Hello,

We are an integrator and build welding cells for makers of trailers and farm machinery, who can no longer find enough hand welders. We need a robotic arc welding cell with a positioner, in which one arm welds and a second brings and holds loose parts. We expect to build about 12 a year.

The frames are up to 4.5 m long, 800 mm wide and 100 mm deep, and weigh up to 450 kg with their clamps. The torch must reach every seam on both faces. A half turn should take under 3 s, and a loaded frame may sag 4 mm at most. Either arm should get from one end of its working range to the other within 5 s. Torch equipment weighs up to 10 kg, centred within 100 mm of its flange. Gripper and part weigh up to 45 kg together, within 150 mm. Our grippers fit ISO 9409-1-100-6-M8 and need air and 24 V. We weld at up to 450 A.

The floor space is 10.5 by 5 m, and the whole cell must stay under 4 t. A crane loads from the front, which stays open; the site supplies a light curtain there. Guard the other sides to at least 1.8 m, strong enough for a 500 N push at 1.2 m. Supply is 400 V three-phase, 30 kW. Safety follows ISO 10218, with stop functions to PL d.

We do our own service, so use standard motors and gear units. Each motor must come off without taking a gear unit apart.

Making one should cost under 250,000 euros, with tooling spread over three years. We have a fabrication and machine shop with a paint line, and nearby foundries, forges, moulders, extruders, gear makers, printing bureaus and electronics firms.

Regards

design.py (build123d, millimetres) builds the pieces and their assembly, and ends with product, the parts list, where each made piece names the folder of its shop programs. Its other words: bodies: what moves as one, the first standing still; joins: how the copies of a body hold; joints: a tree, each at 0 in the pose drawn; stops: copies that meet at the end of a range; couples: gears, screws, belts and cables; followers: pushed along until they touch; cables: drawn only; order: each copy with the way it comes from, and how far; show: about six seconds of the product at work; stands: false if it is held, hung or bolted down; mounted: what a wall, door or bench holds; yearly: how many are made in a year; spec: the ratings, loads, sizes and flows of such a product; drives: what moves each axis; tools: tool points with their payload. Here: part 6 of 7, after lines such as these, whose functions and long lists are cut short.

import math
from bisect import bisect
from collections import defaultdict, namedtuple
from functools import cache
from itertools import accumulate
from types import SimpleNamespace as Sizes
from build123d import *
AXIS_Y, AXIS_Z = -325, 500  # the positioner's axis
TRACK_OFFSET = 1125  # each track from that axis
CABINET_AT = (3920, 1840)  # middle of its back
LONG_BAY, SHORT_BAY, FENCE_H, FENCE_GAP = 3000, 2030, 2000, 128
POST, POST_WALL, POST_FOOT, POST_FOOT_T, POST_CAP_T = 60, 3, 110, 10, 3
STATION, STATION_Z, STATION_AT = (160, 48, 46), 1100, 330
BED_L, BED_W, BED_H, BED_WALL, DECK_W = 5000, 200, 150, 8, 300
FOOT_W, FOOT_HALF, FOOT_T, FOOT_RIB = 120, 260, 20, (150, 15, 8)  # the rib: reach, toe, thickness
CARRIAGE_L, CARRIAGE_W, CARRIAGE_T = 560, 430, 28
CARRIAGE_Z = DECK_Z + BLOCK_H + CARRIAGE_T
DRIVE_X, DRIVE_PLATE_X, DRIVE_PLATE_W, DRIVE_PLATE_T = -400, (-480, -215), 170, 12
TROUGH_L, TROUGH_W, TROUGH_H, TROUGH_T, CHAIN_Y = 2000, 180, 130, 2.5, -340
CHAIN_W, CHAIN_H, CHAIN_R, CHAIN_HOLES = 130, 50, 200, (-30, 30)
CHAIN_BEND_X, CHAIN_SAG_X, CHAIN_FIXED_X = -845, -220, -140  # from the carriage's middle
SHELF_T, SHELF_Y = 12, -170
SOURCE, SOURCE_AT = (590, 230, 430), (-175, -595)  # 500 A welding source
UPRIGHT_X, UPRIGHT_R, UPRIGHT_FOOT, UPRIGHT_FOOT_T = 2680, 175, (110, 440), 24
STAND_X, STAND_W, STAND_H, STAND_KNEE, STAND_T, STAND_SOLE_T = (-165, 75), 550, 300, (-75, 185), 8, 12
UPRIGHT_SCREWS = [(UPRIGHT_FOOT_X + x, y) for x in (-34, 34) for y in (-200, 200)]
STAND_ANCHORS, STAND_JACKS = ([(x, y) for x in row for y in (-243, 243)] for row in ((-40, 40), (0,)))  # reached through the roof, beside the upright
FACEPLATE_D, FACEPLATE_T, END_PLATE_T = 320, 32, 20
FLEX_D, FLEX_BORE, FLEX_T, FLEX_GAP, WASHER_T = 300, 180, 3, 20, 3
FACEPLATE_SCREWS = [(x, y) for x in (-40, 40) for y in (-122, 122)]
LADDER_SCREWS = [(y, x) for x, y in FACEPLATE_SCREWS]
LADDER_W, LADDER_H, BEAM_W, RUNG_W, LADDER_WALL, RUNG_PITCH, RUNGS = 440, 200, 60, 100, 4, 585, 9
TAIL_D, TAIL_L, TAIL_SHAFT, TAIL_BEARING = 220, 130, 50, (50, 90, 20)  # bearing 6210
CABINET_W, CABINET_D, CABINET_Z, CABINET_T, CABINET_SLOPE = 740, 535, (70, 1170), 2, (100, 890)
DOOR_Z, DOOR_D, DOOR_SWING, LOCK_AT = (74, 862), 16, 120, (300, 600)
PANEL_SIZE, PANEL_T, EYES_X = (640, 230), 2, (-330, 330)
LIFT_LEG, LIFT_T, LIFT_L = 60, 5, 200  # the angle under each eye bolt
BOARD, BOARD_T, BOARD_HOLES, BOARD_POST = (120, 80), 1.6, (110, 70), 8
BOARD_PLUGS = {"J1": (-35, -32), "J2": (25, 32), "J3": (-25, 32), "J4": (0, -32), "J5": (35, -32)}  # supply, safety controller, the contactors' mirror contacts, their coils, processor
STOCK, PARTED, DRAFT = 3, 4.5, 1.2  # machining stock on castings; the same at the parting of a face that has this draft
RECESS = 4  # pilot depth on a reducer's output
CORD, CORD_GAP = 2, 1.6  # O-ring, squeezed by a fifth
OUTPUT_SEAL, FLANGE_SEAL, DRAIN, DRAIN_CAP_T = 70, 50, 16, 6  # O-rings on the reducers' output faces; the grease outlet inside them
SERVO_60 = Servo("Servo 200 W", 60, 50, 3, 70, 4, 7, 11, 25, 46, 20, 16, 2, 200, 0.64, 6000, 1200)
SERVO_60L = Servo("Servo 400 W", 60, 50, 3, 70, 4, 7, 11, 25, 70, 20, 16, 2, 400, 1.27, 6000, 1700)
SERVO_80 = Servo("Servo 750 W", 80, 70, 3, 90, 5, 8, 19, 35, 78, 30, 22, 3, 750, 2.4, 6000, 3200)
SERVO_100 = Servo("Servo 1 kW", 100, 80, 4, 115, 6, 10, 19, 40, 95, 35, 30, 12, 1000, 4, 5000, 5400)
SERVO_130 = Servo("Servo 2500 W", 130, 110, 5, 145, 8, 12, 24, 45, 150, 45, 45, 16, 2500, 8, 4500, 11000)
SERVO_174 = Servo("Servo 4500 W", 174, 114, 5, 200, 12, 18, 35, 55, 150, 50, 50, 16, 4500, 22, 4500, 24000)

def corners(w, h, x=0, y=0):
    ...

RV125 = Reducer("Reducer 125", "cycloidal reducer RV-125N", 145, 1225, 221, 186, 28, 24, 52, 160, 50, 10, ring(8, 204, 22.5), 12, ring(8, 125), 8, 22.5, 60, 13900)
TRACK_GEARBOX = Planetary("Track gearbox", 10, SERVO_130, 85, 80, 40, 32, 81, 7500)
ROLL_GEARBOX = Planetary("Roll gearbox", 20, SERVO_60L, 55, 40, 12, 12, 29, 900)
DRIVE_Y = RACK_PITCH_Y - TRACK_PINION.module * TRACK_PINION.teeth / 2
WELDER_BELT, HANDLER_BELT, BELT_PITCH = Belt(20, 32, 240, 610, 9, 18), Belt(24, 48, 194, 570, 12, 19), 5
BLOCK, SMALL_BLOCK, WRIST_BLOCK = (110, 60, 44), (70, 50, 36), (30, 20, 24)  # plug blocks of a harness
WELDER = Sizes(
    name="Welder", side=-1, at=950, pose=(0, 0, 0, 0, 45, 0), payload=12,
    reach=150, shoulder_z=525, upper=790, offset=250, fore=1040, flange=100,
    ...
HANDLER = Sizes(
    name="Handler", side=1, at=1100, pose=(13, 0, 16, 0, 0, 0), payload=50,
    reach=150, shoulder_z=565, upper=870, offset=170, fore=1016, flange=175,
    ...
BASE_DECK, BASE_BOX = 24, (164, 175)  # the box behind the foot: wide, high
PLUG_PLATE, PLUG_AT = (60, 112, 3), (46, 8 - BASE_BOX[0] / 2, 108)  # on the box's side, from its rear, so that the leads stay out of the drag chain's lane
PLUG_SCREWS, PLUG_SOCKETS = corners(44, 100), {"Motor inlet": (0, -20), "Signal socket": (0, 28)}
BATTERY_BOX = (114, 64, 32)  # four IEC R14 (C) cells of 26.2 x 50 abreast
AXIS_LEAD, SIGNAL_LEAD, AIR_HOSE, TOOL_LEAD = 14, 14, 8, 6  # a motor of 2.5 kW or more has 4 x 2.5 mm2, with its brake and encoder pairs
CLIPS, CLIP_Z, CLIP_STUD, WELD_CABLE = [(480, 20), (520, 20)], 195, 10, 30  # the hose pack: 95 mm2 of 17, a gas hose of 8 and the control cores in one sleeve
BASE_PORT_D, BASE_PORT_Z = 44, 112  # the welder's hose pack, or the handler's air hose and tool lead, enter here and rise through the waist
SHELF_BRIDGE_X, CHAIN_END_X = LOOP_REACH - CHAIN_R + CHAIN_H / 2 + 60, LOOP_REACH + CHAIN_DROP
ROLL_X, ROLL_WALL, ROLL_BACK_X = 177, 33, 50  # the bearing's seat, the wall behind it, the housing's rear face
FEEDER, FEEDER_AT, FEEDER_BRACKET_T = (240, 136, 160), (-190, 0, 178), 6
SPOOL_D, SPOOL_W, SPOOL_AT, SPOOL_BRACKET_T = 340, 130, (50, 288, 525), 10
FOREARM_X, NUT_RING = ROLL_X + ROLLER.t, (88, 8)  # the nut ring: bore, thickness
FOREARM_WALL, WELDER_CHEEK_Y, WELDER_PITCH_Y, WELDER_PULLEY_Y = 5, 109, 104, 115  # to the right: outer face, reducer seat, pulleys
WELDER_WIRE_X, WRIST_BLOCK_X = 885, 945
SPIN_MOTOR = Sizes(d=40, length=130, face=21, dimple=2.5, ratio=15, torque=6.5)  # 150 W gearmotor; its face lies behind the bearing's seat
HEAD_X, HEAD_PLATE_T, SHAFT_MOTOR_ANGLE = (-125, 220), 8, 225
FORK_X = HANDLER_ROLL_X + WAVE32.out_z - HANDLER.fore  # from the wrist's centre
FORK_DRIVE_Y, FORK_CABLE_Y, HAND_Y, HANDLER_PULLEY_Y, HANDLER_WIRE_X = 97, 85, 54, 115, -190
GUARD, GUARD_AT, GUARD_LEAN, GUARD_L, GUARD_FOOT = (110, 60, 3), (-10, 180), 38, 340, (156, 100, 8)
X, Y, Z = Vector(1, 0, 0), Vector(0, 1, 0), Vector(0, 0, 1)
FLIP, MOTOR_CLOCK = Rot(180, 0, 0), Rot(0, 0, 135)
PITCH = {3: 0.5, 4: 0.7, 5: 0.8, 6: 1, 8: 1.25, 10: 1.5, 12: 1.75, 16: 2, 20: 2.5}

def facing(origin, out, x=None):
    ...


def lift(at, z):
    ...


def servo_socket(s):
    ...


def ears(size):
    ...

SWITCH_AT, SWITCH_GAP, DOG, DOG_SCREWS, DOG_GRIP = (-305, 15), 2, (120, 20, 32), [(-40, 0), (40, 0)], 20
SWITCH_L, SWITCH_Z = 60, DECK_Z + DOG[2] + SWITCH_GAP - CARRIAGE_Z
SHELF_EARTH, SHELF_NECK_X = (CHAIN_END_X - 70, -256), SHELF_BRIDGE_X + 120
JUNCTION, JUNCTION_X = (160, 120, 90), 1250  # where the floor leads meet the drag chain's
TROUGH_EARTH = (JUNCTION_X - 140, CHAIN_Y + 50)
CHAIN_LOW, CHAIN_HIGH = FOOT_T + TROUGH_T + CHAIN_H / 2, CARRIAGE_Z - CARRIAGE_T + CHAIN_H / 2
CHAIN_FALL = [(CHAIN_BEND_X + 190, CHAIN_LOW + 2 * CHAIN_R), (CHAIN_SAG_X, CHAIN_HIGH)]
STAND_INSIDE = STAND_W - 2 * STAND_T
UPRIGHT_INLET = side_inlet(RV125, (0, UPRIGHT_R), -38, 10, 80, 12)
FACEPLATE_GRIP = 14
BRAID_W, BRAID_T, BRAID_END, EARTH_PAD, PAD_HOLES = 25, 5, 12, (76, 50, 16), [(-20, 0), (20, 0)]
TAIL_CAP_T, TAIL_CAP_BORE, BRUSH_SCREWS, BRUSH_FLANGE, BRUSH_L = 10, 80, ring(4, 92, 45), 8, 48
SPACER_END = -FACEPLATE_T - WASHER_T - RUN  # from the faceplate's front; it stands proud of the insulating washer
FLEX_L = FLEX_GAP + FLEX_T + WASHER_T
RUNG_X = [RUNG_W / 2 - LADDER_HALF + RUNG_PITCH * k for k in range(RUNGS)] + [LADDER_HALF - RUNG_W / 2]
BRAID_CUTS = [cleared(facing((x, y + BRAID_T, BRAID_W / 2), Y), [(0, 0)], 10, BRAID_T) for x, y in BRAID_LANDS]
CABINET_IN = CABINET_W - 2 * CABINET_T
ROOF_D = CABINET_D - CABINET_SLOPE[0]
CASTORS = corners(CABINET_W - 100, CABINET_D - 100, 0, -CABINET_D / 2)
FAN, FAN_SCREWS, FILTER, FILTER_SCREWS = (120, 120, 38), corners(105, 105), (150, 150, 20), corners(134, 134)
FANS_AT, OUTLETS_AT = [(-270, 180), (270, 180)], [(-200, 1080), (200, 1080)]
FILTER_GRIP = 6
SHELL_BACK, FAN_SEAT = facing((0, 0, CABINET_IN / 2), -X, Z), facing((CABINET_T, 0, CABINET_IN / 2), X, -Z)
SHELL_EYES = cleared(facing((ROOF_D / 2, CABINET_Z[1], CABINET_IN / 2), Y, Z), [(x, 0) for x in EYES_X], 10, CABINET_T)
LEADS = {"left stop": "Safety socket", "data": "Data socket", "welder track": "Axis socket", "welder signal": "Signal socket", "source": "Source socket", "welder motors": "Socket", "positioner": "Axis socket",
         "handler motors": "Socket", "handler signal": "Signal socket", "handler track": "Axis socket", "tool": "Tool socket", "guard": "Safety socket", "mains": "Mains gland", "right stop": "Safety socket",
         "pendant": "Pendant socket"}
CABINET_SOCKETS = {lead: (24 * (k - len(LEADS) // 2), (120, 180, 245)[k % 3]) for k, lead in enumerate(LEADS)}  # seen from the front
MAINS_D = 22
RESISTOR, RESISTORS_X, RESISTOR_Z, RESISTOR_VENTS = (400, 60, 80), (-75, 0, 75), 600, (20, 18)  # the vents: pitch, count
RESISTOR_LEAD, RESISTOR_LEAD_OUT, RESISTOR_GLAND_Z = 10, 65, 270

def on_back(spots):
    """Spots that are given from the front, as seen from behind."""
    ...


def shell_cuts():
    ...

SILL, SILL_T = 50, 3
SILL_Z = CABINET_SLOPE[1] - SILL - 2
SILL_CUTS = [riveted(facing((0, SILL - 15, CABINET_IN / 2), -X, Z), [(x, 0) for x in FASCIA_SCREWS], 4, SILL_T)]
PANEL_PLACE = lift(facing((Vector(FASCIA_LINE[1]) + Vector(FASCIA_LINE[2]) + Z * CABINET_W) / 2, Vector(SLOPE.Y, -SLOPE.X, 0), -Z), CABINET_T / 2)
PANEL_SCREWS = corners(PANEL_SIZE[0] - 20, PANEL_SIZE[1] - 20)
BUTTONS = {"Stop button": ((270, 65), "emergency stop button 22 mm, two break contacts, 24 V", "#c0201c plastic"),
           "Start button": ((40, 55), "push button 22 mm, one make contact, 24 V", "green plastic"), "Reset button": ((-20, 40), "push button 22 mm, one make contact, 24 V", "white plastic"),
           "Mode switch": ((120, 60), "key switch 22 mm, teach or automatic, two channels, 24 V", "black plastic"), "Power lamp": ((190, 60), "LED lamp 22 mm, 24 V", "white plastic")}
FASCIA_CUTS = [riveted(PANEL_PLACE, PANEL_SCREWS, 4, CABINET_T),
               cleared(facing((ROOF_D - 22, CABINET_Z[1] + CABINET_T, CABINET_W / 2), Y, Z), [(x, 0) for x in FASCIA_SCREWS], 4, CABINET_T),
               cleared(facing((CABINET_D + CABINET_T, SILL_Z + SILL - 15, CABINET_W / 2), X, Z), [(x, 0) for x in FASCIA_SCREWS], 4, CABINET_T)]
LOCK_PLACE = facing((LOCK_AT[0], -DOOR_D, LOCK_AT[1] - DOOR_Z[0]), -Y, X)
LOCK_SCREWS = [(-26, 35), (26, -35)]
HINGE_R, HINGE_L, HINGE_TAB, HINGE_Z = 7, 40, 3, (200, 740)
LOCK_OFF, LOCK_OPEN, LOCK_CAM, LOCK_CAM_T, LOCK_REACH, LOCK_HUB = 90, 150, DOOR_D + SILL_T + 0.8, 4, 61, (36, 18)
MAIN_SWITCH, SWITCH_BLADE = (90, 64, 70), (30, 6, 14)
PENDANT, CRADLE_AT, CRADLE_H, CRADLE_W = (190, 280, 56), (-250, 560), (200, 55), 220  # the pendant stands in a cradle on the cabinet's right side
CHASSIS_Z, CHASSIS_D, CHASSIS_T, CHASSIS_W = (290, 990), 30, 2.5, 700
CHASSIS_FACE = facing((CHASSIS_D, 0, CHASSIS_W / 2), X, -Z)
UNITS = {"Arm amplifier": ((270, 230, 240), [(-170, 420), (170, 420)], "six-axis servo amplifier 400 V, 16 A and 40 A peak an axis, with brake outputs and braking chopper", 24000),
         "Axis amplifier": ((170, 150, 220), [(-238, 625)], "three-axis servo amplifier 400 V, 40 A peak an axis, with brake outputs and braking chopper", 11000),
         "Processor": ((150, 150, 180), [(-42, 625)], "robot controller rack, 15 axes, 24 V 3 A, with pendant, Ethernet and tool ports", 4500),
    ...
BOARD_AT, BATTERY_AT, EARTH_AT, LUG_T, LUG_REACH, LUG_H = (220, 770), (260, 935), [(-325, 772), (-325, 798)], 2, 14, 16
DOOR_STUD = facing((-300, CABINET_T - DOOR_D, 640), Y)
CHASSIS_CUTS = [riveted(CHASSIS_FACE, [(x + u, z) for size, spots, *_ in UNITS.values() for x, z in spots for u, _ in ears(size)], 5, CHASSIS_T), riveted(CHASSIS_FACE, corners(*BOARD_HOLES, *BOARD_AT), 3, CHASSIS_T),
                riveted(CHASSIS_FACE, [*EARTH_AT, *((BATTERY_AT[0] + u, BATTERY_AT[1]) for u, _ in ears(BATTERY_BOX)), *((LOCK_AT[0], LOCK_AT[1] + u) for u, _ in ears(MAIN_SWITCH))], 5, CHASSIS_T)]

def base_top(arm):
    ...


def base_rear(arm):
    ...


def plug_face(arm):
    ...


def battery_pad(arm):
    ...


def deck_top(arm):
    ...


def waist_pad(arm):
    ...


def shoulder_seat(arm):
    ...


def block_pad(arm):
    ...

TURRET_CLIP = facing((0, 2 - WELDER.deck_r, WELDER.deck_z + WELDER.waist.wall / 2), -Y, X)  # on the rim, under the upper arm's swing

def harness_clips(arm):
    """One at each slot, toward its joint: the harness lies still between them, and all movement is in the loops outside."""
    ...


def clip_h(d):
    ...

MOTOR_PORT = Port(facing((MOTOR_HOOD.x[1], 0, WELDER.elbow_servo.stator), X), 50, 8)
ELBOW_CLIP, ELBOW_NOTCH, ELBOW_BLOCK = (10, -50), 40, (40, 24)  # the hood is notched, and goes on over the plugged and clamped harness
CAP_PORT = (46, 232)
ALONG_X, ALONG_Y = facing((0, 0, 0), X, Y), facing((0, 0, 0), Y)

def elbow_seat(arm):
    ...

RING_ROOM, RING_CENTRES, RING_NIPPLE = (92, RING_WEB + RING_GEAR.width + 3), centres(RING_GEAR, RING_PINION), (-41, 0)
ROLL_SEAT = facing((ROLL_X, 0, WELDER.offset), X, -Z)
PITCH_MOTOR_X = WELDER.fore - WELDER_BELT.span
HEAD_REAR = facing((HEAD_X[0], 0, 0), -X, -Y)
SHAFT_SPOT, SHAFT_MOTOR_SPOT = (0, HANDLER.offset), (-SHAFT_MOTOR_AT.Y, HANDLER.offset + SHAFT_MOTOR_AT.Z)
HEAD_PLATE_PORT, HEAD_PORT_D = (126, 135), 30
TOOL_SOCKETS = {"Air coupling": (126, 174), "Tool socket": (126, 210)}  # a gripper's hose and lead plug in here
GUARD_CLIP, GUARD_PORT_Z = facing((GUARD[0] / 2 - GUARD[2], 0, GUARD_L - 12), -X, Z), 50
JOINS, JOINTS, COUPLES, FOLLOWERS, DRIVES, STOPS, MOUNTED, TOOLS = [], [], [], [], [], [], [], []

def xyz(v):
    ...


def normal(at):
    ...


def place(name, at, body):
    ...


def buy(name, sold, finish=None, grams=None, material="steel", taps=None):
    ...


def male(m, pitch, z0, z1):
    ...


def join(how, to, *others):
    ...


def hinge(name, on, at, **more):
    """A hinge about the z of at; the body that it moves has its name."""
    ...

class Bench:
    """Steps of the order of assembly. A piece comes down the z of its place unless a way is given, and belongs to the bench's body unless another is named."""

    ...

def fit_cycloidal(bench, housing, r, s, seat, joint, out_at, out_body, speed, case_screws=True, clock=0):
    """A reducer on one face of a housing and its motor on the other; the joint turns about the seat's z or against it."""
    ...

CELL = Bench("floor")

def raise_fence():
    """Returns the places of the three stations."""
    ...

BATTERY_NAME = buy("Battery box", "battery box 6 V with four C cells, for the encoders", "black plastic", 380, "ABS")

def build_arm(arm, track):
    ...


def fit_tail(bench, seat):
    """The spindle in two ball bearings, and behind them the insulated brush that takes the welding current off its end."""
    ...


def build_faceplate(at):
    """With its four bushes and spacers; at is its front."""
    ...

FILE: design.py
def set_positioner():
    middle, plates = Pos(0, AXIS_Y, AXIS_Z), []
    hinge("ladder", "floor", middle * ALONG_X, range=[-180, 180])
    for name, turn in (("headstock", 0), ("tailstock", 180)):
        end, stand, bench = Pos(0, AXIS_Y) * Rot(0, 0, turn) * Pos(-UPRIGHT_X, 0), Bench("floor"), Bench("floor")
        across, seat = lambda y: end * Pos(0, y) * Plane.XZ.location, lift(end, AXIS_Z) * ALONG_X
        shell = stand.put("Stand shell", across(STAND_INSIDE / 2))
        join("weld", shell, *stand.each(buy("Nut M12", "ISO4032 M12"), [end * Pos(*p, STAND_H - STAND_T) * FLIP for p in UPRIGHT_SCREWS], travel=STAND_H))
        sole = stand.put("Stand sole", end, -Z)
        front = stand.put("Stand front", end * facing((STAND_X[1] - STAND_T, 0, STAND_SOLE_T), X, Y))
        sides = [stand.put("Stand side", across(y), Plane(end).y_dir * math.copysign(1, y)) for y in (STAND_W / 2, -STAND_INSIDE / 2)]
        join("weld", shell, sole, front, *sides)
        join("weld", sole, front, *sides)
        stand.jacks(end, STAND_JACKS, -Z)
        CELL.take(f"{name} stand", stand, Z, 50)
        CELL.anchors(end, STAND_ANCHORS, 16, STAND_SOLE_T)
        MOUNTED.append(sole)
        upright, face = bench.put("Upright", seat), lift(seat, RV125.out_z - RECESS)
        bench.nipple(seat * UPRIGHT_INLET[1].at, UPRIGHT_INLET[1].d)  # at the tailstock it only shuts the hole
        if turn:
            fit_tail(bench, seat)
        else:
            fit_cycloidal(bench, upright, RV125, SERVO_174, seat, "ladder", seat, "ladder", 90)
            bench.o_ring(OUTPUT_SEAL, lift(face, RECESS + CORD_GAP / 2), body="ladder")
        aside, faceplate = build_faceplate(lift(face, FACEPLATE_T))
        bench.take(f"{name} faceplate", aside, normal(face), 40)
        if not turn:
            bench.drain_cap(faceplate, lift(face, FACEPLATE_T), "ladder")
        bench.screws(lift(face, RECESS + FACEPLATE_GRIP), RV125.out_holes, 12, FACEPLATE_GRIP, body="ladder")
        CELL.take(name, bench, Z, 50)
        CELL.screws(lift(end, STAND_H + UPRIGHT_FOOT_T - 4), UPRIGHT_SCREWS, 12, UPRIGHT_FOOT_T - 4 + STAND_T, 12)
        plates.append(lift(face, FACEPLATE_T))
    bench, beam_y = Bench("ladder"), (LADDER_W - BEAM_W) / 2
    beams = [bench.put("Ladder beam", middle * Pos(0, beam_y))]
    rungs = bench.each("Rung", [middle * Pos(x, 0) * Plane.XZ.location for x in RUNG_X], -Y)
    beams.append(bench.put("Ladder beam", middle * Pos(0, -beam_y), -Y))
    ends = [bench.put("End plate", lift(at, FLEX_L), -normal(at)) for at in plates]
    for beam in beams:
        join("weld", beam, *rungs, *ends)
    join("weld", rungs[-1], bench.put("Earth pad", middle * Pos(RUNG_X[-1], 0, LADDER_H / 2)))
    washer, on_plate = buy("Washer M16", "ISO7089 M16"), lambda at, z, spots: [lift(at, z) * Pos(*p) for p in spots]
    for at in plates:
        bench.each(washer, on_plate(at, FLEX_GAP + FLEX_T, LADDER_SCREWS), -normal(at))
        bench.put("Flex plate", lift(at, FLEX_GAP), -normal(at))
        bench.screws(lift(at, FLEX_GAP) * FLIP, LADDER_SCREWS, 16, FLEX_T + WASHER_T, END_PLATE_T)
    CELL.take("ladder", bench, Z, 350)
    for at in plates:
        for name, z in ((buy("Wide washer M16", "wide washer ISO 7093, 17 x 50 x 3", "zinc steel", 41), SPACER_END), (buy("Nut M16", "ISO4032 M16"), SPACER_END - WASHER_T)):
            for side in (1, -1):
                CELL.each(name, [at * Pos(x, y, z) * FLIP for x, y in FACEPLATE_SCREWS if x * side > 0], Plane(at).x_dir * side, 120, "ladder")
        CELL.each(washer, on_plate(at, FLEX_GAP + FLEX_T, FACEPLATE_SCREWS), body="ladder")
        for side in (1, -1):
            CELL.screws(lift(at, FLEX_L), [(x, y) for x, y in FACEPLATE_SCREWS if x * side > 0], 16, FLEX_L - SPACER_END + WASHER_T, 18, "ladder", 110, [Plane(at).x_dir * side * LADDER_W])
    braid = Pos(UPRIGHT_X, AXIS_Y, AXIS_Z) * facing((0, -BRAID_W / 2, 0), Y, -X)
    CELL.put(buy("Earth braid", f"tinned copper earth braid 120 mm2 with pressed ends {BRAID_W} x {BRAID_T}, 500 A", "tinned copper", 360, "copper"), braid, Z, 100, "ladder")
    lands = [braid * cut.at for cut in BRAID_CUTS]
    CELL.each(buy("Washer M10", "ISO7089 M10"), lands, body="ladder")
    for land in lands:
        CELL.screws(lift(land, 2), [(0, 0)], 10, BRAID_T + 2, EARTH_PAD[2] - 2, "ladder")
    TOOLS.append({"on": beams[0], "at": xyz(middle.position), "payload_kg": 500})
    return lift(Pos(-UPRIGHT_X, AXIS_Y), AXIS_Z) * ALONG_X


def section_at(x):
    return Pos(*CABINET_AT) * facing((x, 0, 0), -X, -Y)

def build_cabinet():
    bench, at, shell_at, chassis_at, fascia_at = Bench("floor"), Pos(*CABINET_AT), section_at(CABINET_IN / 2), section_at(CHASSIS_W / 2), section_at(CABINET_W / 2)
    shell = bench.put("Cabinet shell", shell_at)
    bench.rivet_nuts(shell, shell_at, shell_cuts())
    chassis = bench.put("Chassis", chassis_at, -Y)
    join("weld", shell, chassis)
    bench.rivet_nuts(chassis, chassis_at, CHASSIS_CUTS, CABINET_D)
    sides = [bench.put("Cabinet side", section_at(x), X * math.copysign(1, x)) for x in (CABINET_W / 2, -CABINET_IN / 2)]
    join("weld", shell, *sides)
    for side, wall in zip((1, -1), sides):
        corner = at * facing((side * CABINET_IN / 2, (side * LIFT_L - ROOF_D) / 2, CABINET_Z[1] - CABINET_T), -Y * side, -X * side)
        join("weld", bench.put("Lifting angle", corner, -Y, CABINET_D), shell, wall)
    cradle_at = at * Pos(CABINET_W / 2, *CRADLE_AT)
    cradle = bench.put("Pendant cradle", cradle_at * Pos(0, CRADLE_W / 2) * Plane.XZ.location, X)
    join("weld", sides[0], cradle)
    sill_at = at * facing((-CABINET_IN / 2, -CABINET_D, SILL_Z), X, Y)
    sill = bench.put("Sill", sill_at, -Y, 60)
    join("weld", sill, *sides)
    bench.rivet_nuts(sill, sill_at, SILL_CUTS)
    join("weld", bench.put("Door frame", at * facing((0, SILL_T - CABINET_D, 0), -Y, X)), shell, sill, *sides)
    eyes = [shell_at * SHELL_EYES.at * Pos(*p) for p in SHELL_EYES.spots]
    bench.each(buy("Eye bolt", "eye bolt DIN 580 M10", "zinc steel", 110, taps=male(10, PITCH[10], 0, -17)), eyes, travel=20)
    bench.each(buy("Nut M10", "ISO4032 M10"), [lift(eye * FLIP, CABINET_T + LIFT_T) for eye in eyes], travel=20)
    bench.each(buy("Castor", "braked castor 56 with M12 stem", "black rubber", 350, taps=male(12, 1.75, 0, 16)), [at * Pos(*p, CABINET_Z[0]) for p in CASTORS], -Z)
    bench.each(buy("Nut M12", "ISO4032 M12"), [at * Pos(*p, CABINET_Z[0] + CABINET_T) for p in CASTORS], travel=60, then=[-Y * CABINET_D])
    for lead, kind in LEADS.items():
        bench.socket(kind, shell_at * SHELL_BACK * Pos(*on_back([CABINET_SOCKETS[lead]])[0]), CABINET_T)
    resistor = buy("Braking resistor", "braking resistor 22 ohm, 800 V DC, 500 W continuous, enclosed IP54 element in a steel guard, with thermal switch", "zinc steel", 2200)
    for x in RESISTORS_X:
        bench.socket("Resistor gland", shell_at * SHELL_BACK * Pos(-x, RESISTOR_GLAND_Z), CABINET_T)
        bench.unit(resistor, shell_at * SHELL_BACK * Pos(-x, RESISTOR_Z) * Rot(0, 0, 90), RESISTOR)
    for spot in FANS_AT:
        bench.put(buy("Fan", "fan 120 x 120 x 38, 24 V 6 W, with guard", "black plastic", 300, "PA6"), shell_at * FAN_SEAT * Pos(*spot), travel=20)
        bench.screws(shell_at * FAN_SEAT * Pos(*spot, FAN[2]), FAN_SCREWS, 4, FAN[2], 9)
    for spot in on_back(FANS_AT + OUTLETS_AT):
        bench.put(buy("Filter", "louvred air filter 150 x 150 with mat and gasket, IP54", "black plastic", 160, "ABS"), shell_at * SHELL_BACK * Pos(*spot), travel=20)
        bench.screws(shell_at * SHELL_BACK * Pos(*spot, FILTER_GRIP), FILTER_SCREWS, 4, FILTER_GRIP, 10)
    face, out = chassis_at * CHASSIS_FACE, [-Y * CABINET_D]
    bench.each(buy("Spacer", "spacer 3.2 x 6 x 8", "white plastic", 0.2, "PA6"), [face * Pos(*p) for p in corners(*BOARD_HOLES, *BOARD_AT)], then=out)
    bench.put("Relay board", face * Pos(*BOARD_AT, BOARD_POST), then=out)
    bench.screws(face * Pos(*BOARD_AT, BOARD_POST + BOARD_T), corners(*BOARD_HOLES), 3, BOARD_POST + BOARD_T, 9, then=out)
    for spot in EARTH_AT:
        bench.earth_lug(face * Pos(*spot), 12, out)
    bench.unit(BATTERY_NAME, face * Pos(*BATTERY_AT), BATTERY_BOX, then=out)
    for name, (size, spots, sold, grams) in reversed(UNITS.items()):
        for spot in spots:
            bench.unit(buy(name, sold, "grey paint", grams, "aluminium"), face * Pos(*spot), size, then=[Z * 40, *out] if name == "Power supply" else out)
    switch, sold = face * Pos(*LOCK_AT) * Rot(0, 0, 90), "main switch 400 V 63 A, three poles, with shrouded terminals and a shaft for a door coupling"
    hinge("main switch", "floor", switch, range=[0, LOCK_OPEN], holds_by="hand")
    _, shaft = bench.step([place(buy("Main switch", sold, "grey plastic", 350, "PA6"), switch, "floor"), place(buy("Switch shaft", sold, "zinc steel", 170), switch, "main switch")], -Y, CABINET_D)
    bench.screws(lift(switch, 3), ears(MAIN_SWITCH), 5, 3, 13, then=out)

    door_at, pivot = at * Pos(0, -CABINET_D, DOOR_Z[0]), at * Pos(-CABINET_W / 2 - HINGE_TAB, -CABINET_D - DOOR_D / 2)
    lock, aside = door_at * LOCK_PLACE, Bench(hinge("door", "floor", pivot * FLIP, range=[0, DOOR_SWING], after={"door lock": LOCK_OPEN}, holds_by="hand"))
    door, sold = aside.put("Door", door_at), f"door-coupling handle with latch cam: on, off and padlocked at {LOCK_OFF} degrees, open at {LOCK_OPEN}"
    join("glue", door, aside.put(buy("Door seal", "self-adhesive hollow door seal EPDM", "black rubber", 300, "rubber EPDM"), at * facing((0, CABINET_T - DOOR_D - CABINET_D, 0), -Y, X), Y))
    join("weld", door, aside.put(buy("Earth stud", "weld-on earth stud with ring terminal and lock washer", "zinc steel", 7), door_at * DOOR_STUD))
    hinge("door lock", "door", lock, range=[0, LOCK_OPEN], holds_by="hand")
    aside.step([place(buy("Lock plate", sold, "black plastic", 90, "PA6"), lock, "door"), place(buy("Lock knob", sold, "black plastic", 50, "PA6"), lock, "door lock")], -Y, 30)
    aside.screws(lift(lock, 8), LOCK_SCREWS, 4, 8 + CABINET_T, 6)
    aside.each(buy("Nut M4", "ISO4032 M4"), [lock * Pos(*p, -CABINET_T) * FLIP for p in LOCK_SCREWS], travel=15)
    for z in HINGE_Z:
        sold_hinge = f"weld-on hinge 80 long, with a stop at {DOOR_SWING} degrees"
        pin, knuckle = aside.step([place(buy("Hinge pin", sold_hinge, "black paint", 70), lift(pivot, z), "floor"), place(buy("Hinge knuckle", sold_hinge, "black paint", 50), lift(pivot, z), "door")], -X, 20)
        join("weld", door, knuckle)
        join("weld", sides[1], pin)
    STOPS.append({"joint": "door", "at": DOOR_SWING, "between": [door, pin]})
    bench.take("door", aside, -Y, 50)
    cam = bench.put(buy("Lock cam", sold, "zinc steel", 200), lock, Z, 100, "door lock", [Y * 80, Z * 300, -Y * 200])
    FOLLOWERS.append({"joint": "main switch", "between": [shaft, cam], "pushed": True})

    bench.rivet_nuts(bench.put("Fascia", fascia_at, (Z - Y).normalized()), fascia_at, FASCIA_CUTS)
    for cut in FASCIA_CUTS[1:]:
        bench.screws(fascia_at * cut.at, cut.spots, 4, CABINET_T, 10)
    aside, panel = Bench("floor"), fascia_at * PANEL_PLACE
    aside.put("Operator panel", panel)
    for name, (spot, sold, finish) in BUTTONS.items():
        aside.put(buy(name, sold, finish, 60, "PA6", male(22, 1, 0, -14)), panel * Pos(*spot, PANEL_T), travel=50)
        aside.put(buy("Button nut", "ring nut M22x1", "black plastic", 3, "PA6", [{**male(22, 1, 0, 6)[0], "male": False}]), panel * Pos(*spot) * FLIP, travel=50)
    bench.take("operator panel", aside, normal(panel), 60)
    bench.screws(lift(panel, PANEL_T), PANEL_SCREWS, 4, PANEL_T, 10)
    CELL.take("cabinet", bench, Z, 50)
    pendant = cradle_at * facing((2 * CABINET_T, 0, PENDANT[1] / 2), X, Y)
    sold = "teach pendant 24 V 12 W with touch screen, jog keys, USB port, two-channel emergency stop and three-position enabling switch"
    join("rests", cradle, CELL.put(buy("Teach pendant", sold, "#2c2e32 plastic", 1200, "ABS"), pendant, Z, CRADLE_H[0] + 10))
    return face, panel, door_at * DOOR_STUD, pendant


STATIONS_AT = raise_fence()
HEADSTOCK = set_positioner()
WELDER_AT = build_arm(WELDER, Pos(0, AXIS_Y + TRACK_OFFSET) * Rot(0, 0, 180))
HANDLER_AT = build_arm(HANDLER, Pos(0, AXIS_Y - TRACK_OFFSET))
CHASSIS_AT, PANEL_AT, STUD_AT, PENDANT_AT = build_cabinet()


CABLES = []
POWER, SIGNAL, FLOOR_LEAD, CONTROL, EARTH, GAS, AIR = "black rubber", "#303236 rubber", "#96989a rubber", "blue rubber", "green rubber", "#26282c rubber", "#2a3038 rubber"


def cable(d, finish, *legs, radius=0):
    """legs: (body, place, corners in that place). Each corner is rounded as widely as its neighbours allow, up to radius or five diameters."""
    bodies, points = zip(*((body, (at * Pos(*p)).position) for body, at, spots in legs for p in spots))
    runs = [b - a for a, b in zip(points, points[1:])]
    turns = [0, *(math.tan(math.radians(a.get_angle(b)) / 2) for a, b in zip(runs, runs[1:])), 0]
    through = [(bodies[0], points[0], runs[0])]
    for k in range(1, len(runs)):
        reach = turns[k] * min(radius or 5 * d, *(runs[k - j].length / (turns[k] + turns[k + 1 - 2 * j] + 1e-9) for j in (0, 1)))
        through += [(bodies[k], points[k] + run.normalized() * reach * side, run) for run, side in ((runs[k - 1], -1), (runs[k], 1))]
    through.append((bodies[-1], points[-1], runs[-1]))
    apart = [b for a, b in zip([None, *through], through) if a is None or (b[1] - a[1]).length > 0.5]
    CABLES.append({"d": d, "finish": finish, "through": [[body, xyz(p), xyz(run.normalized())] for body, p, run in apart]})


def drag_chain(f, y, z=0):
    """The two legs of what runs y from the drag chain's middle and z outside its neutral line."""
    car, low, high, r = f.carriage * Pos(0, CHAIN_Y + y, -CARRIAGE_Z), CHAIN_LOW - z, CHAIN_HIGH + z, CHAIN_R + z
    loop = [(CHAIN_BEND_X - r * u, 0, CHAIN_LOW + CHAIN_R + r * v) for u, v in ((0.414, -1), (1, -0.414), (1, 0.414), (0.414, 1))]
    return [("floor", car, [(CHAIN_FIXED_X + 20, 0, low), (CHAIN_FIXED_X - 80, 0, low)]),
            (f.axes[0], car, [*loop, *((x, 0, up + z) for x, up in CHAIN_FALL), (CHAIN_END_X + 10, 0, high)])]


def wire_track(arm, f):
    car, slide, top, on_shelf = f.carriage, f.axes[0], CHAIN_HIGH - CARRIAGE_Z, lambda d: d / 2 - CARRIAGE_T

    def service(d, finish, y, z, turn, back, *ends):
        """Runs y and z from the chain's middle, and turn beyond its bracket it doubles back beside the chain's lane, at back, a y and a z."""
        start, x = ("floor", f.track, [(JUNCTION_X - JUNCTION[0] / 2, CHAIN_Y + y, CHAIN_LOW - z)]), CHAIN_END_X + turn
        cable(d, finish, start, *drag_chain(f, y, z), (slide, car, [(x, CHAIN_Y + y, top + z), (x, *back), (CHAIN_END_X - 20, *back)]), *ends, radius=CHAIN_R)

    face, lane = f.base * plug_face(arm), base_rear(arm) + PLUG_AT[0]
    for spot, (y, up), turn, z, d, finish in zip(PLUG_SOCKETS.values(), ((7 if arm is WELDER else -15, 0), (27, 7.5)), (135, 115), (10, 45), (arm.motor_lead, SIGNAL_LEAD), (POWER, SIGNAL)):
        service(d, finish, y, up, turn, (lane, z), (slide, car, [(SHELF_NECK_X + 40, lane, z)]), (slide, face, [(*spot, 240), (*spot, PLUG_PLATE[2] + 30)]))
    motor, socket = lift(car, DRIVE_PLATE_T) * Pos(DRIVE_X, DRIVE_Y) * FLIP * Pos(0, 0, -TRACK_GEARBOX.length) * MOTOR_CLOCK, servo_socket(SERVO_130)
    service(AXIS_LEAD, POWER, 27, -7.5, 95, (-228, on_shelf(AXIS_LEAD)), (slide, car, [(-340, -228, on_shelf(AXIS_LEAD)), (-450, -225, 240)]), (slide, motor, [socket + X * 70, socket]))
    service(5, SIGNAL, 42, -7.5, 70, (-244, on_shelf(5)), (slide, car, [(SWITCH_AT[0], -244, on_shelf(5)), (SWITCH_AT[0], -244, 75), (*SWITCH_AT, 75), (*SWITCH_AT, SWITCH_Z + SWITCH_L + 10)]))
    lug = (TROUGH_EARTH[0] + LUG_REACH, TROUGH_EARTH[1])
    cable(5, EARTH, ("floor", lift(f.track, FOOT_T + TROUGH_T), [(JUNCTION_X - JUNCTION[0] / 2, lug[1], 60), (*lug, 60), (*lug, LUG_H)]))
    lug = (SHELF_EARTH[0] + LUG_REACH, SHELF_EARTH[1])
    service(5, EARTH, 42, 7.5, 60, (lug[1], 20), (slide, car, [(*lug, 20), (*lug, LUG_H - CARRIAGE_T)]))
    if arm is WELDER:
        for y, turn, d, finish, aside, z in ((-35, 110, MAINS_D, POWER, 60, 100), (-14, 140, 17, POWER, 20, 150), (-52, 70, 8, GAS, 80, 260)):  # the source's mains and bus, the welding return, the gas
            y_end = SOURCE_AT[1] + aside
            service(d, finish, y, 0, turn, (y_end, top), (slide, car, [(SHELF_NECK_X + 150, y_end, top), (SHELF_BRIDGE_X - 60, y_end, z), (SOURCE_AT[0] + SOURCE[0] / 2, y_end, z)]))
    else:
        for y, turn, d, finish, x, riser, spot, above in ((-38, 165, AIR_HOSE, AIR, 0, (8, -10), (0, 8), 125), (-49, 180, TOOL_LEAD, CONTROL, 12, (18, -8), (17, -2), 110)):
            back = (SHELF_Y - 25 + x, on_shelf(d))
            service(d, finish, y, 0, turn, back, (slide, car, [(SHELF_BRIDGE_X, *back)]), (slide, f.base, [(x, -arm.port_r - 70, BASE_PORT_Z), (*riser, BASE_PORT_Z)]),
                    *waist_way(arm, f, riser, BLOCK[2] + above), plugged(f.axes[1], f.turret * block_pad(arm), spot, above))


def waist_way(arm, f, spot, above):
    """The legs up the cable tube from spot, to so far above the turret's deck. In the welder the bundle is laid with a quarter turn."""
    low, high = base_top(arm), deck_top(arm)
    way = [Vector(*spot, low + (high - low) * k / 4).rotate(Axis.Z, 22.5 * k * (arm is WELDER)) for k in range(5)]
    return [(f.axes[0], f.base, way[:3]), (f.axes[1], f.turret, [*way[3:], way[-1] + Z * above])]


def plugged(body, block, spot, above):
    """The last leg, down onto the top of a plug block."""
    return body, block, [(*spot, BLOCK[2] + above), (*spot, BLOCK[2])]


def in_upper_arm(arm, f):
    """The harness's leg from clip to clip, in by one slot and out by the other."""
    (lower, *_), (upper, *_), mid = *arm.arm_slots, arm.arm[0][6]
    first, last = (lift(at, clip_h(arm.harness)).position for at in harness_clips(arm))
    bend, run = X * (14 + 2 * arm.harness), 4 * arm.harness - 48
    return f.axes[2], f.casting, [first, first + bend, (lower + run, 0, mid), (upper - run, 0, mid), last - bend, last]


def wire_arm(arm, f):
    """Through the base and the waist to the turret's plug block, and from there to the J1 and J2 motors."""
    slide, j1, block = f.axes[0], f.axes[1], f.turret * block_pad(arm)
    plug_x, inside, (length, width, _) = base_rear(arm) + PLUG_AT[0], PLUG_AT[1] + 15 - PLUG_PLATE[2], BLOCK
    if arm is WELDER:  # feeds: y in the box, foot of the bend, place in the tube, height of the arch, socket. leads: out of the block, over the turret, length before the motor
        feeds = [(5, (-19, -12), (-12, -12), 150, (-10, 14)), (10, (-19, 14), (-12, 14), 100, (26, 14))]
        leads = [([(-5, width / 2, 22), (-5, 80, 22)], [(-175, -40, 520)], 45), ([(35, width / 2, 22), (35, 80, 22)], [(-175, 70, 430), (-175, 185, 525)], 60)]
    else:
        feeds = [(10, (-10, 10), (-9, 13), 110, (-36, 14)), (-15, (20, -10), (14, 12), 105, (40, 14))]
        leads = [([(-length / 2, -16, 28), (-105, -16, 28)], [(-210, -200, 510)], 70), ([(-length / 2, 16, 28), (-150, 16, 28)], [(-215, -125, 358), (-130, -225, 358)], 105)]
    for (_, up), (y, foot_at, riser, above, spot), d, finish in zip(PLUG_SOCKETS.values(), feeds, (arm.motor_lead, SIGNAL_LEAD), (POWER, SIGNAL)):
        z = PLUG_AT[2] + up
        cable(d, finish, (slide, f.base, [(plug_x, inside, z), (plug_x, y, z), (*foot_at, z)]), *waist_way(arm, f, riser, above), plugged(j1, block, spot, above - BLOCK[2]))
    cable(4, SIGNAL, (slide, f.base * battery_pad(arm), [(0, 0, 0), (0, 0, z + 9 - BASE_BOX[1] + STOCK)]), (slide, f.base, [(plug_x + -7, -30, z + 5), (plug_x - 9, inside, z)]), radius=12)
    motors = ((arm.waist_servo, waist_pad(arm) * Rot(0, 0, -90) * FLIP), (arm.shoulder_servo, lift(shoulder_seat(arm), -arm.shoulder.wall) * Rot(0, 0, arm.shoulder_clock)))
    for (s, at), (start, way, out) in zip(motors, leads):
        cable(AXIS_LEAD, POWER, (j1, block, start), (j1, f.turret, way), (j1, f.turret * at, [servo_socket(s) + X * out, servo_socket(s)]))


def wire_welder(f):
    slide, j1, j2, j3, j4, j5, j6 = f.axes
    arm, low = WELDER, FEEDER_AT[2] - FEEDER_BRACKET_T - SMALL_BLOCK[2]
    z = arm.arm_slots[0][2] - clip_h(arm.harness)
    # The harness has a loop of 0.8 m at J2 and another at J3; round the hubs, the ends of their ranges take up 0.67 m at most
    cable(arm.harness, POWER, (j1, f.turret * block_pad(arm), [(-38, -12, BLOCK[2]), (-38, -12, 95)]), (j1, f.turret, [(-235, -90, 700), (-175, -80, 770)]), (j2, f.casting, [(80, 50, 85), (140, 0, z)]), in_upper_arm(arm, f),
          (j2, f.casting, [(680, 0, z), (690, 80, 85)]), (j3, f.elbow, [(-285, -45, -335), (-305, -15, -180), (-205, -20, 80), (-205, -20, low)]))
    socket = f.elbow * lift(elbow_seat(arm), -arm.elbow.wall)
    cable(MOTOR_PORT.lead, POWER, (j3, f.elbow, [(-205, 20, low), (-205, 20, 70)]), (j3, socket, [servo_socket(SERVO_100) + X * 90, servo_socket(SERVO_100)]))

    def into_head(k, *ends):
        x, y, z = -189 - 16 * k, CAP_PORT[0] + (-6, 3, 3)[k], CAP_PORT[1] + (0, -6, 6)[k]
        cable(6, POWER, (j3, f.elbow, [(x, SMALL_BLOCK[0] / 2, low + 18), (x, 90 + 7 * k, low + 18), (-52, 90 + 7 * k, z), (-52, y, z), (-6, y, z)]), *ends, radius=19)

    motor = f.elbow * ROLL_SEAT * Pos(RING_CENTRES, 0, -ROLL_WALL - ROLL_GEARBOX.length) * MOTOR_CLOCK
    into_head(0, (j3, motor, [servo_socket(SERVO_60L) + X * 22, servo_socket(SERVO_60L)]))
    bore = lambda z: [(j3, f.roll, [(110, 16, z), (ROLL_X, 16, z)]), (j4, f.forearm, [(FOREARM_X + 50, 16, z), (330, 12, 28 + z), (480, -14, 24 + z), (650, -30, 2 * z)])]
    plug_at = (SERVO_60.stator - WELDER_CHEEK_Y, -servo_socket(SERVO_60).X - 3)
    into_head(1, *bore(-2), (j4, f.forearm, [(720, -55, -20), (760, *plug_at), (PITCH_MOTOR_X, *plug_at)]))
    lead_x, lead_y, half = WELDER_WIRE_X - 8, -WELDER_CHEEK_Y - 17, WRIST_BLOCK[0] / 2
    into_head(2, *bore(6), (j4, f.forearm, [(760, -18, 14), (lead_x, -18, 14), (lead_x, -70, 0), (lead_x, lead_y, 0), (WRIST_BLOCK_X - half, lead_y, 0)]))
    cable(4, POWER, (j4, f.forearm, [(WRIST_BLOCK_X + half, lead_y, 0), (982, lead_y, 0), (1004, -141, 0), (arm.fore, -141, 0), (arm.fore, -100, 0)]), (j5, f.wrist, [(0, -RING_CENTRES - SPIN_MOTOR.d / 2, 0)]), radius=13)
    cable(20, POWER, (j3, f.roll, [(FEEDER_AT[0] + FEEDER[0] / 2 + 20, 0, 0), (ROLL_X, 0, 0)]), (j4, f.forearm, [(FOREARM_X + 60, 0, 0), (arm.fore, 0, 0)]), (j6, f.flange, [(arm.flange + 20, 0, 0)]))
    clips, rim_clip = [(x, y, CLIP_Z + clip_h(WELD_CABLE)) for x, y in CLIPS], lift(TURRET_CLIP, clip_h(WELD_CABLE)).position
    cross, lane, riser = CHAIN_END_X - 60, SOURCE_AT[1] - 45, (12, 0)  # the hose pack crosses the chain's lane beyond the loop's reach, and hangs in a loop at each joint
    cable(WELD_CABLE, POWER, (slide, f.carriage, [(SOURCE_AT[0] + SOURCE[0] / 2, lane, 250), (SHELF_NECK_X, lane, 250), (cross, lane, BASE_PORT_Z), (cross, SHELF_Y, BASE_PORT_Z), (SHELF_BRIDGE_X, 0, BASE_PORT_Z)]),
          (slide, f.base, [(0, -140, BASE_PORT_Z), (*riser, BASE_PORT_Z)]), *waist_way(arm, f, riser, 240), (j1, f.turret, [(-255, 10, 610), (-255, -50, 415), rim_clip - X * 175, rim_clip, rim_clip + X * 100]),
          (j2, f.casting, [(-150, -40, 250), (0, -5, 280), (195, *clips[0][1:]), *clips, (645, *clips[1][1:])]),
          (j3, f.elbow, [(-145, -205, -145), (-440, -140, -250), (-530, -85, -135), (-445, -40, FEEDER_AT[2] + 30), (FEEDER_AT[0] - FEEDER[0] / 2, -40, FEEDER_AT[2] + 30)]))
    rim = SPOOL_D / 2 * math.sqrt(0.5)
    cable(8, SIGNAL, (j1, f.turret * Pos(*SPOOL_AT), [(-rim, SPOOL_W / 2, rim), (-rim - 40, SPOOL_W / 2, rim + 40)]), (j2, f.upper, [(-600, 200, 200)]),
          (j3, f.roll, [(-760, 60, -250), (-560, 0, 0), (FEEDER_AT[0] - FEEDER[0] / 2, 0, 0)]), radius=250)  # the wire's conduit, long enough for the whole swing of J2 and J3


def wire_handler(f):
    _, j1, j2, j3, j4, j5, _ = f.axes
    arm, top, fork = HANDLER, f.elbow * lift(HEAD_REAR, HEAD_PLATE_T), f.forearm * Pos(HANDLER.fore, 0, 0)
    guard, (x, y), high = f.turret * Pos(*GUARD_AT, deck_top(arm) + GUARD_FOOT[2]) * Rot(-GUARD_LEAN, 0, 0), ELBOW_BLOCK, clip_h(arm.harness)
    mouth, (outer, inner) = lift(GUARD_CLIP, high).position, (z + way * high for _, way, z in arm.arm_slots)
    # The harness carries the gripper's air hose and lead too. Its loops of 0.7 m at J2 and 1 m at J3 keep their bends to the ends of the ranges
    cable(arm.harness, POWER, (j1, f.turret * block_pad(arm), [(-36, BLOCK[1] / 2, 22), (-36, 80, 22)]), (j1, guard, [(-15, 5, 75), (mouth.X, 0, 120), mouth, mouth + Z * 85]), (j1, f.turret, [(190, 520, 700), (250, 425, 560)]),
          (j2, f.casting, [(5, 0, outer)]), in_upper_arm(arm, f), (j2, f.casting, [(760, 0, inner), (760, -105, 85)]),
          (j3, f.elbow, [(-260, 55, -180), (-330, 35, -200), (-335, -45, -330)]), (j3, top, [(ELBOW_CLIP[0], -310, high), (ELBOW_CLIP[0], y - BLOCK[1] / 2, high)]))
    cable(8, POWER, (j3, top, [(SHAFT_MOTOR_SPOT[0], y, BLOCK[2]), (SHAFT_MOTOR_SPOT[0], y, SERVO_80.stator), (SHAFT_MOTOR_SPOT[0], SHAFT_MOTOR_SPOT[1] - servo_socket(SERVO_80).X, SERVO_80.stator)]))
    motor, socket = f.elbow * lift(elbow_seat(arm), -arm.elbow.wall) * Rot(0, 0, 90), servo_socket(arm.elbow_servo)
    cable(AXIS_LEAD, POWER, (j3, top, [(x + BLOCK[0] / 2, y, 26), (145, y, 26), (*HEAD_PLATE_PORT, 55), (*HEAD_PLATE_PORT, -40)]), (j3, motor, [socket + X * 55, socket]))
    for end, u, d, finish, z in zip(TOOL_SOCKETS.values(), (-14, 14), (AIR_HOSE, TOOL_LEAD), (AIR, CONTROL), (80, 100)):
        cable(d, finish, (j3, top, [(*end, 15 - HEAD_PLATE_T), (*end, z), (end[0], y + 70, z)]), plugged(j3, top * Pos(x, y), (40, u), z - BLOCK[2]))
    shaft = lambda k: [(j3, top, [(14 - 18 * k, y + BLOCK[1] / 2, 26), (-8 - 10 * k, 90, 26), (4 - 8 * k, arm.offset, 26), (4 - 8 * k, arm.offset, -40)]), (j4, fork, [(FORK_X + 28, 8 * k - 4, 0)])]
    plug_at = (SERVO_80.stator - FORK_DRIVE_Y, -servo_socket(SERVO_80).X - 3)
    cable(6, POWER, *shaft(0), (j4, fork, [(-240, *plug_at), (-HANDLER_BELT.span, *plug_at)]))
    cable(6, POWER, *shaft(1), (j4, fork, [(-240, 52, 0), (HANDLER_WIRE_X, 52, 0), (HANDLER_WIRE_X, FORK_CABLE_Y + 22, 0), (0, FORK_CABLE_Y + 22, 0), (0, HAND_Y + 10, 0)]), (j5, f.wrist, [(0, servo_socket(SERVO_80).X, 0)]))

def wire_floor():
    at, (x0, y0), first_lane = Pos(), CABINET_AT, AXIS_Y + TRACK_OFFSET - CHAIN_Y + TROUGH_W / 2 + 295
    behind, lane = y0 + 110, lambda lead: first_lane - 26 * (k := list(LEADS).index(lead)) - 55 * (k > 5)  # a castor stands between the lanes
    port = lambda lead: (x0 + CABINET_SOCKETS[lead][0], CABINET_SOCKETS[lead][1])

    def floor_lead(lead, d, way, *ends):
        """From its socket down behind the cabinet, and along the floor by way; None stands for the socket's x."""
        x, z = port(lead)
        cable(d, FLOOR_LEAD, ("floor", at, [(x, y0 + 30, z), (x, behind, z), (x, behind, d / 2), *((x if u is None else u, v, d / 2) for u, v in way)]), *ends)

    mouth, near_trough = lambda y: TROUGH_L + 300 + 2 * y, AXIS_Y - TRACK_OFFSET + CHAIN_Y
    box = lambda f, y, d: ("floor", f.track, [(mouth(y), CHAIN_Y + y, d / 2), (TROUGH_L + 60, CHAIN_Y + y, CHAIN_LOW), (JUNCTION_X + JUNCTION[0] / 2, CHAIN_Y + y, CHAIN_LOW)])
    for lead, y, d in (("welder motors", -48, WELDER.motor_lead), ("source", -23, MAINS_D), ("welder signal", -3, SIGNAL_LEAD), ("welder track", 13, AXIS_LEAD)):
        floor_lead(lead, d, [(None, lane(lead)), (-mouth(y), lane(lead))], box(WELDER_AT, y, d))
    for lead, x, y, d in (("handler motors", 36, 30, HANDLER.motor_lead), ("handler signal", 60, 5, SIGNAL_LEAD), ("handler track", 76, -15, AXIS_LEAD), ("tool", 90, -32, TOOL_LEAD)):
        floor_lead(lead, d, [(None, lane(lead)), (BED_L / 2 + x, lane(lead)), (BED_L / 2 + x, near_trough + y)], box(HANDLER_AT, y, d))
    floor_lead("positioner", AXIS_LEAD, [(None, lane("positioner")), (BED_L / 2 + 15, lane("positioner")), (BED_L / 2 + 15, 300), (-UPRIGHT_X - 210, 300), (-UPRIGHT_X - 210, AXIS_Y + 170)],
               ("floor", HEADSTOCK * Pos(0, 0, -RV125.wall), [servo_socket(SERVO_174) + X * 67, servo_socket(SERVO_174)]))
    left, right = ((station * Pos(STATION[0] / 2, 0, STATION[2] - 8)).position for station in STATIONS_AT[:2])
    rear, onward = ((STATIONS_AT[2] * Pos(0, STATION[1] / 2, STATION[2] - 8)).position + Y * u for u in (40, -40))
    floor_lead("left stop", 8, [(rear.X, behind), (rear.X, rear.Y)], ("floor", at, [rear]))
    cable(8, FLOOR_LEAD, ("floor", at, [onward, (onward.X, onward.Y, 4), (left.X + POST_FOOT, 0, 4), (left.X + POST_FOOT, left.Y, 4), (left.X, left.Y, 4), left]))
    floor_lead("right stop", 8, [(right.X - POST_FOOT, behind), (right.X - POST_FOOT, right.Y), (right.X, right.Y)], ("floor", at, [right]))
    x, z = port("pendant")
    cable(8, SIGNAL, ("floor", at, [(x, y0 + 30, z), (x, behind, z)]), ("floor", PENDANT_AT, [(u, 30 - PENDANT[1] / 2, PENDANT[2] / 2) for u in (330, PENDANT[0] / 2)]))  # 15 m long; its coils are left out
    stud, outside = UPRIGHT_X + RV125.wall + TAIL_L + TAIL_CAP_T + BRUSH_L, SHORT_BAY + POST
    cable(17, FLOOR_LEAD, ("floor", at, [(stud, AXIS_Y, AXIS_Z), (stud + 60, AXIS_Y, AXIS_Z), (stud + 60, AXIS_Y, 9), (stud + 60, 340, 9), (BED_L / 2 + 200, 340, 9), (BED_L / 2 + 100, 340, 34), (BED_L / 2 - 10, 340, 34),
                                         (BED_L / 2 - 110, 340, 9), (-2560, 340, 9), (-2560, AXIS_Y + TRACK_OFFSET - CHAIN_Y - 45, 9)]), box(WELDER_AT, 45, 17))  # the welding return
    under_fence = lambda x: [(x, y, z) for y, z in ((outside, 4), (behind + 50, 4), (behind, 14), (behind - 50, 4))]
    cable(8, FLOOR_LEAD, ("floor", at, under_fence(-mouth(27))), box(WELDER_AT, 27, 8))  # gas
    x = BED_L / 2 + 100
    over_lanes = [(x, first_lane + 60, 4), (x, first_lane - 20, 28), (x, lane("tool"), 28), (x, lane("tool") - 80, 4)]
    cable(AIR_HOSE, FLOOR_LEAD, ("floor", at, [*under_fence(x), *over_lanes, (x, near_trough - 47, 4)]), box(HANDLER_AT, -47, AIR_HOSE))  # the gripper's air
    (x, z), (u, v) = port("mains"), LOCK_AT
    cable(MAINS_D, FLOOR_LEAD, ("floor", at, [(x, outside, MAINS_D / 2), (x, behind + 30, MAINS_D / 2), (x, behind - 10, z), (x, y0 - 400, z)]), ("floor", CHASSIS_AT, [(u, v - 30, 370), (u, v - 30, MAIN_SWITCH[2])]))


# Diameter, finish, each end with its terminal's place, and how far in front of the chassis the wire crosses
CABINET_WIRES = [
    # 400 V
    (18, POWER, "Main switch", (0, 30), "Breaker 1", (-25, -40), 330),
    (18, POWER, "Breaker 1", (15, 40), "Contactor 1", (5, 40), 165), (18, POWER, "Contactor 1", (20, -20), "Contactor 2", (10, -25), 165),
    (18, POWER, "Contactor 2", (10, 35), "Branch breakers 1", (80, -25), 165), (18, POWER, "Branch breakers 1", (40, -25), "source", (-4, 0), 250),
    (12, POWER, "Branch breakers 1", (-5, -25), "Arm amplifier 1", (55, 105), 280), (12, POWER, "Branch breakers 1", (90, -10), "Arm amplifier 2", (-115, 90), 285),
    (12, POWER, "Branch breakers 1", (-70, -25), "Axis amplifier 1", (70, 55), 260), (10, POWER, "Breaker 1", (35, 10), "Fuse holder 1", (-15, -15), 130),
    (6, POWER, "Fuse holder 1", (15, 25), "Power supply 1", (-20, -45), 145),
    # Motors and encoders
    (WELDER.motor_lead, POWER, "Arm amplifier 1", (25, -90), "welder motors", (0, 0), 310), (HANDLER.motor_lead, POWER, "Arm amplifier 2", (-115, -90), "handler motors", (0, 0), 310),
    (8, SIGNAL, "Arm amplifier 1", (-10, -100), "welder signal", (0, 0), 270), (8, SIGNAL, "Arm amplifier 2", (-75, -100), "handler signal", (0, 0), 265),
    (AXIS_LEAD, POWER, "Axis amplifier 1", (-40, -60), "welder track", (0, 0), 270), (AXIS_LEAD, POWER, "Axis amplifier 1", (0, -60), "positioner", (0, 0), 265),
    (AXIS_LEAD, POWER, "Axis amplifier 1", (40, -60), "handler track", (0, 0), 340), (4, SIGNAL, "Battery", (-30, -20), "Axis amplifier 1", (70, 75), 235),
    # 24 V, each branch from its channel of the circuit protector; the brakes' runs through both contactors
    (11, CONTROL, "Power supply 1", (30, -45), "Circuit protector 1", (12, 54), 160), (8, CONTROL, "Circuit protector 1", (-12, 54), "Contactor 1", (5, -45), 150),
    (5, CONTROL, "Circuit protector 1", (-12, -18), "Arm amplifier 1", (70, 65), 265), (5, CONTROL, "Circuit protector 1", (12, -18), "Arm amplifier 2", (100, 100), 260),
    (5, CONTROL, "Circuit protector 1", (-12, 0), "Axis amplifier 1", (75, 5), 265), (5, CONTROL, "Circuit protector 1", (-12, 18), "Processor 1", (65, 20), 200),
    (5, CONTROL, "Circuit protector 1", (-12, 36), "Safety controller 1", (35, 25), 145), (5, CONTROL, "Circuit protector 1", (12, 36), "J1", (0, 0), 180),
    (4, CONTROL, "Circuit protector 1", (-12, -54), "Fan 1", (-45, 56), 280), (4, CONTROL, "Circuit protector 1", (12, -54), "Fan 2", (45, 56), 245),
    (5, CONTROL, "Circuit protector 1", (-12, -36), "tool", (3, 0), 255), (5, CONTROL, "Circuit protector 1", (12, -36), "pendant", (7, 0), 255),
    (8, CONTROL, "Contactor 1", (25, 10), "Contactor 2", (-25, 5), 135), (8, CONTROL, "Contactor 2", (-10, -48), "Arm amplifier 1", (85, 90), 275),
    (8, CONTROL, "Contactor 2", (15, -48), "Arm amplifier 2", (-100, 100), 275), (8, CONTROL, "Contactor 2", (-28, -45), "Axis amplifier 1", (65, 40), 265),
    # Safety circuit
    (5, CONTROL, "Safety controller 1", (30, 45), "J2", (0, 0), 185), (4, CONTROL, "J3", (-5, 0), "Contactor 1", (20, 25), 150),
    (4, CONTROL, "J3", (5, 0), "Contactor 2", (30, 35), 170), (4, CONTROL, "J4", (-5, 0), "Contactor 1", (25, 35), 145),
    (4, CONTROL, "J4", (5, 0), "Contactor 2", (30, -35), 175), (4, CONTROL, "J5", (0, 0), "Processor 1", (70, 70), 195),
    (5, CONTROL, "Safety controller 1", (-35, -25), "left stop", (0, 0), 325), (5, CONTROL, "Safety controller 1", (5, -45), "right stop", (0, 0), 245),
    (5, CONTROL, "Safety controller 1", (-5, -45), "guard", (0, 0), 255), (5, CONTROL, "Safety controller 1", (30, -45), "pendant", (0, 0), 245),
    # Bus
    (5, SIGNAL, "Processor 1", (0, -55), "Arm amplifier 1", (80, 70), 265), (5, SIGNAL, "Processor 1", (50, -60), "Arm amplifier 2", (-125, 75), 275),
    (5, SIGNAL, "Processor 1", (-60, -35), "Axis amplifier 1", (75, -40), 240), (5, SIGNAL, "Processor 1", (65, -45), "Safety controller 1", (-35, -40), 200),
    (5, SIGNAL, "Processor 1", (0, -25), "source", (4, -14), 330), (6, SIGNAL, "Processor 1", (40, -20), "pendant", (-7, 0), 300),
    (6, SIGNAL, "Processor 1", (-40, -55), "data", (0, 0), 315), (5, SIGNAL, "Processor 1", (25, -55), "tool", (-3, 0), 250)]
RESISTOR_WIRES = [("Axis amplifier 1", (60, -20), 295, 60), ("Arm amplifier 1", (120, -60), 280, 0), ("Arm amplifier 2", (-20, -60), 360, 0)]  # last: its step aside, round the motor leads
PANEL_WIRES = {"Stop button": ("Safety controller 1", (10, 50), 150), "Reset button": ("Safety controller 1", (-25, 50), 145), "Mode switch": ("Safety controller 1", (-5, 50), 215),
               "Start button": ("Processor 1", (45, 65), 200), "Power lamp": ("Circuit protector 1", (12, 18), 190)}


def wire_cabinet():
    front = {f"{name} {k + 1}": Vector(*spot, size[2]) for name, (size, spots, *_) in UNITS.items() for k, spot in enumerate(spots)}
    front.update({name: Vector(*BOARD_AT, BOARD_POST + BOARD_T) + Vector(*spot) for name, spot in BOARD_PLUGS.items()})
    front.update({"Battery": Vector(*BATTERY_AT, BATTERY_BOX[2]), "Main switch": Vector(*LOCK_AT, MAIN_SWITCH[2])})
    front.update({lead: Vector(*spot, 15 - CHASSIS_D) for lead, spot in CABINET_SOCKETS.items()})
    front.update({f"Fan {k + 1}": Vector(*spot, FAN[2] + CABINET_T - CHASSIS_D) for k, spot in enumerate(FANS_AT)})
    for d, finish, a, u, b, v, out in CABINET_WIRES:
        p, q = front[a] + Vector(*u), front[b] + Vector(*v)
        cable(d, finish, ("floor", CHASSIS_AT, [p, (p.X, p.Y, out), (q.X, q.Y, out), q]))
    for x, (a, u, out, aside) in zip(RESISTORS_X, RESISTOR_WIRES):
        p, behind = front[a] + Vector(*u), -CHASSIS_D - RESISTOR_LEAD_OUT
        run = [(x + dx, RESISTOR_GLAND_Z, depth) for dx, depth in ((aside, out), (aside, 200), (0, 100), (0, behind))]
        cable(RESISTOR_LEAD, POWER, ("floor", CHASSIS_AT, [p, (p.X, p.Y, out), *run, (x, RESISTOR_Z - RESISTOR[0] / 2, behind)]))
    for button, (a, u, out) in PANEL_WIRES.items():
        p = front[a] + Vector(*u)
        cable(4, CONTROL, ("floor", CHASSIS_AT, [p, (p.X, p.Y, out)]), ("floor", PANEL_AT * Pos(*BUTTONS[button][0], PANEL_T), [(0, 0, -90), (0, 0, -45)]))
    mains_lug, door_lug = (Vector(*spot, LUG_H) + X * LUG_REACH for spot in EARTH_AT)
    cable(6, EARTH, ("floor", CHASSIS_AT, [front["mains"] + (0, 12, 0), front["mains"] + (0, 16, 60), front["mains"] + (0, 20, 330), mains_lug + Z * 380, mains_lug]))
    cable(4, EARTH, ("floor", CHASSIS_AT, [door_lug, door_lug + Z * 400, door_lug + (0, -220, 430)]), ("door", STUD_AT, [(0, 0, 60), (0, 0, 12)]))


wire_floor()
wire_cabinet()
for sizes, places in ((WELDER, WELDER_AT), (HANDLER, HANDLER_AT)):
    wire_track(sizes, places)
    wire_arm(sizes, places)
wire_welder(WELDER_AT)
wire_handler(HANDLER_AT)


def pose(name, track, *angles):
    return {f"{name} track": track, **{f"{name} J{k + 1}": q for k, q in enumerate(angles)}}


SHOW = [{"move": {**pose("welder", 0, 0, -35, 72, 0, -31, 0), **pose("handler", 0, -13, 21, 22, 0, 31, 0)}, "seconds": 1.3},
        {"move": {"welder track": -760, "handler track": 465, "handler J6": 180}, "seconds": 1.4, "steady": True},
        {"move": {**pose("welder", -760, -11, 9, 36, 54, -5, -32), **pose("handler", 465, 10, 5, 15, 90, 40, 180)}, "seconds": 1.3},
        {"move": {**pose("welder", 0, 0, 0, 0, 0, 0, 0), **pose("handler", 0, 0, 0, 0, 0, 0, 0)}, "seconds": 1.4},
        {"move": {"ladder": 180}, "seconds": 3}]

STEEL, SHEET, IRON, LIGHT_ALLOY = "mild steel S235", "steel DC01", "ductile iron", "aluminium A356"
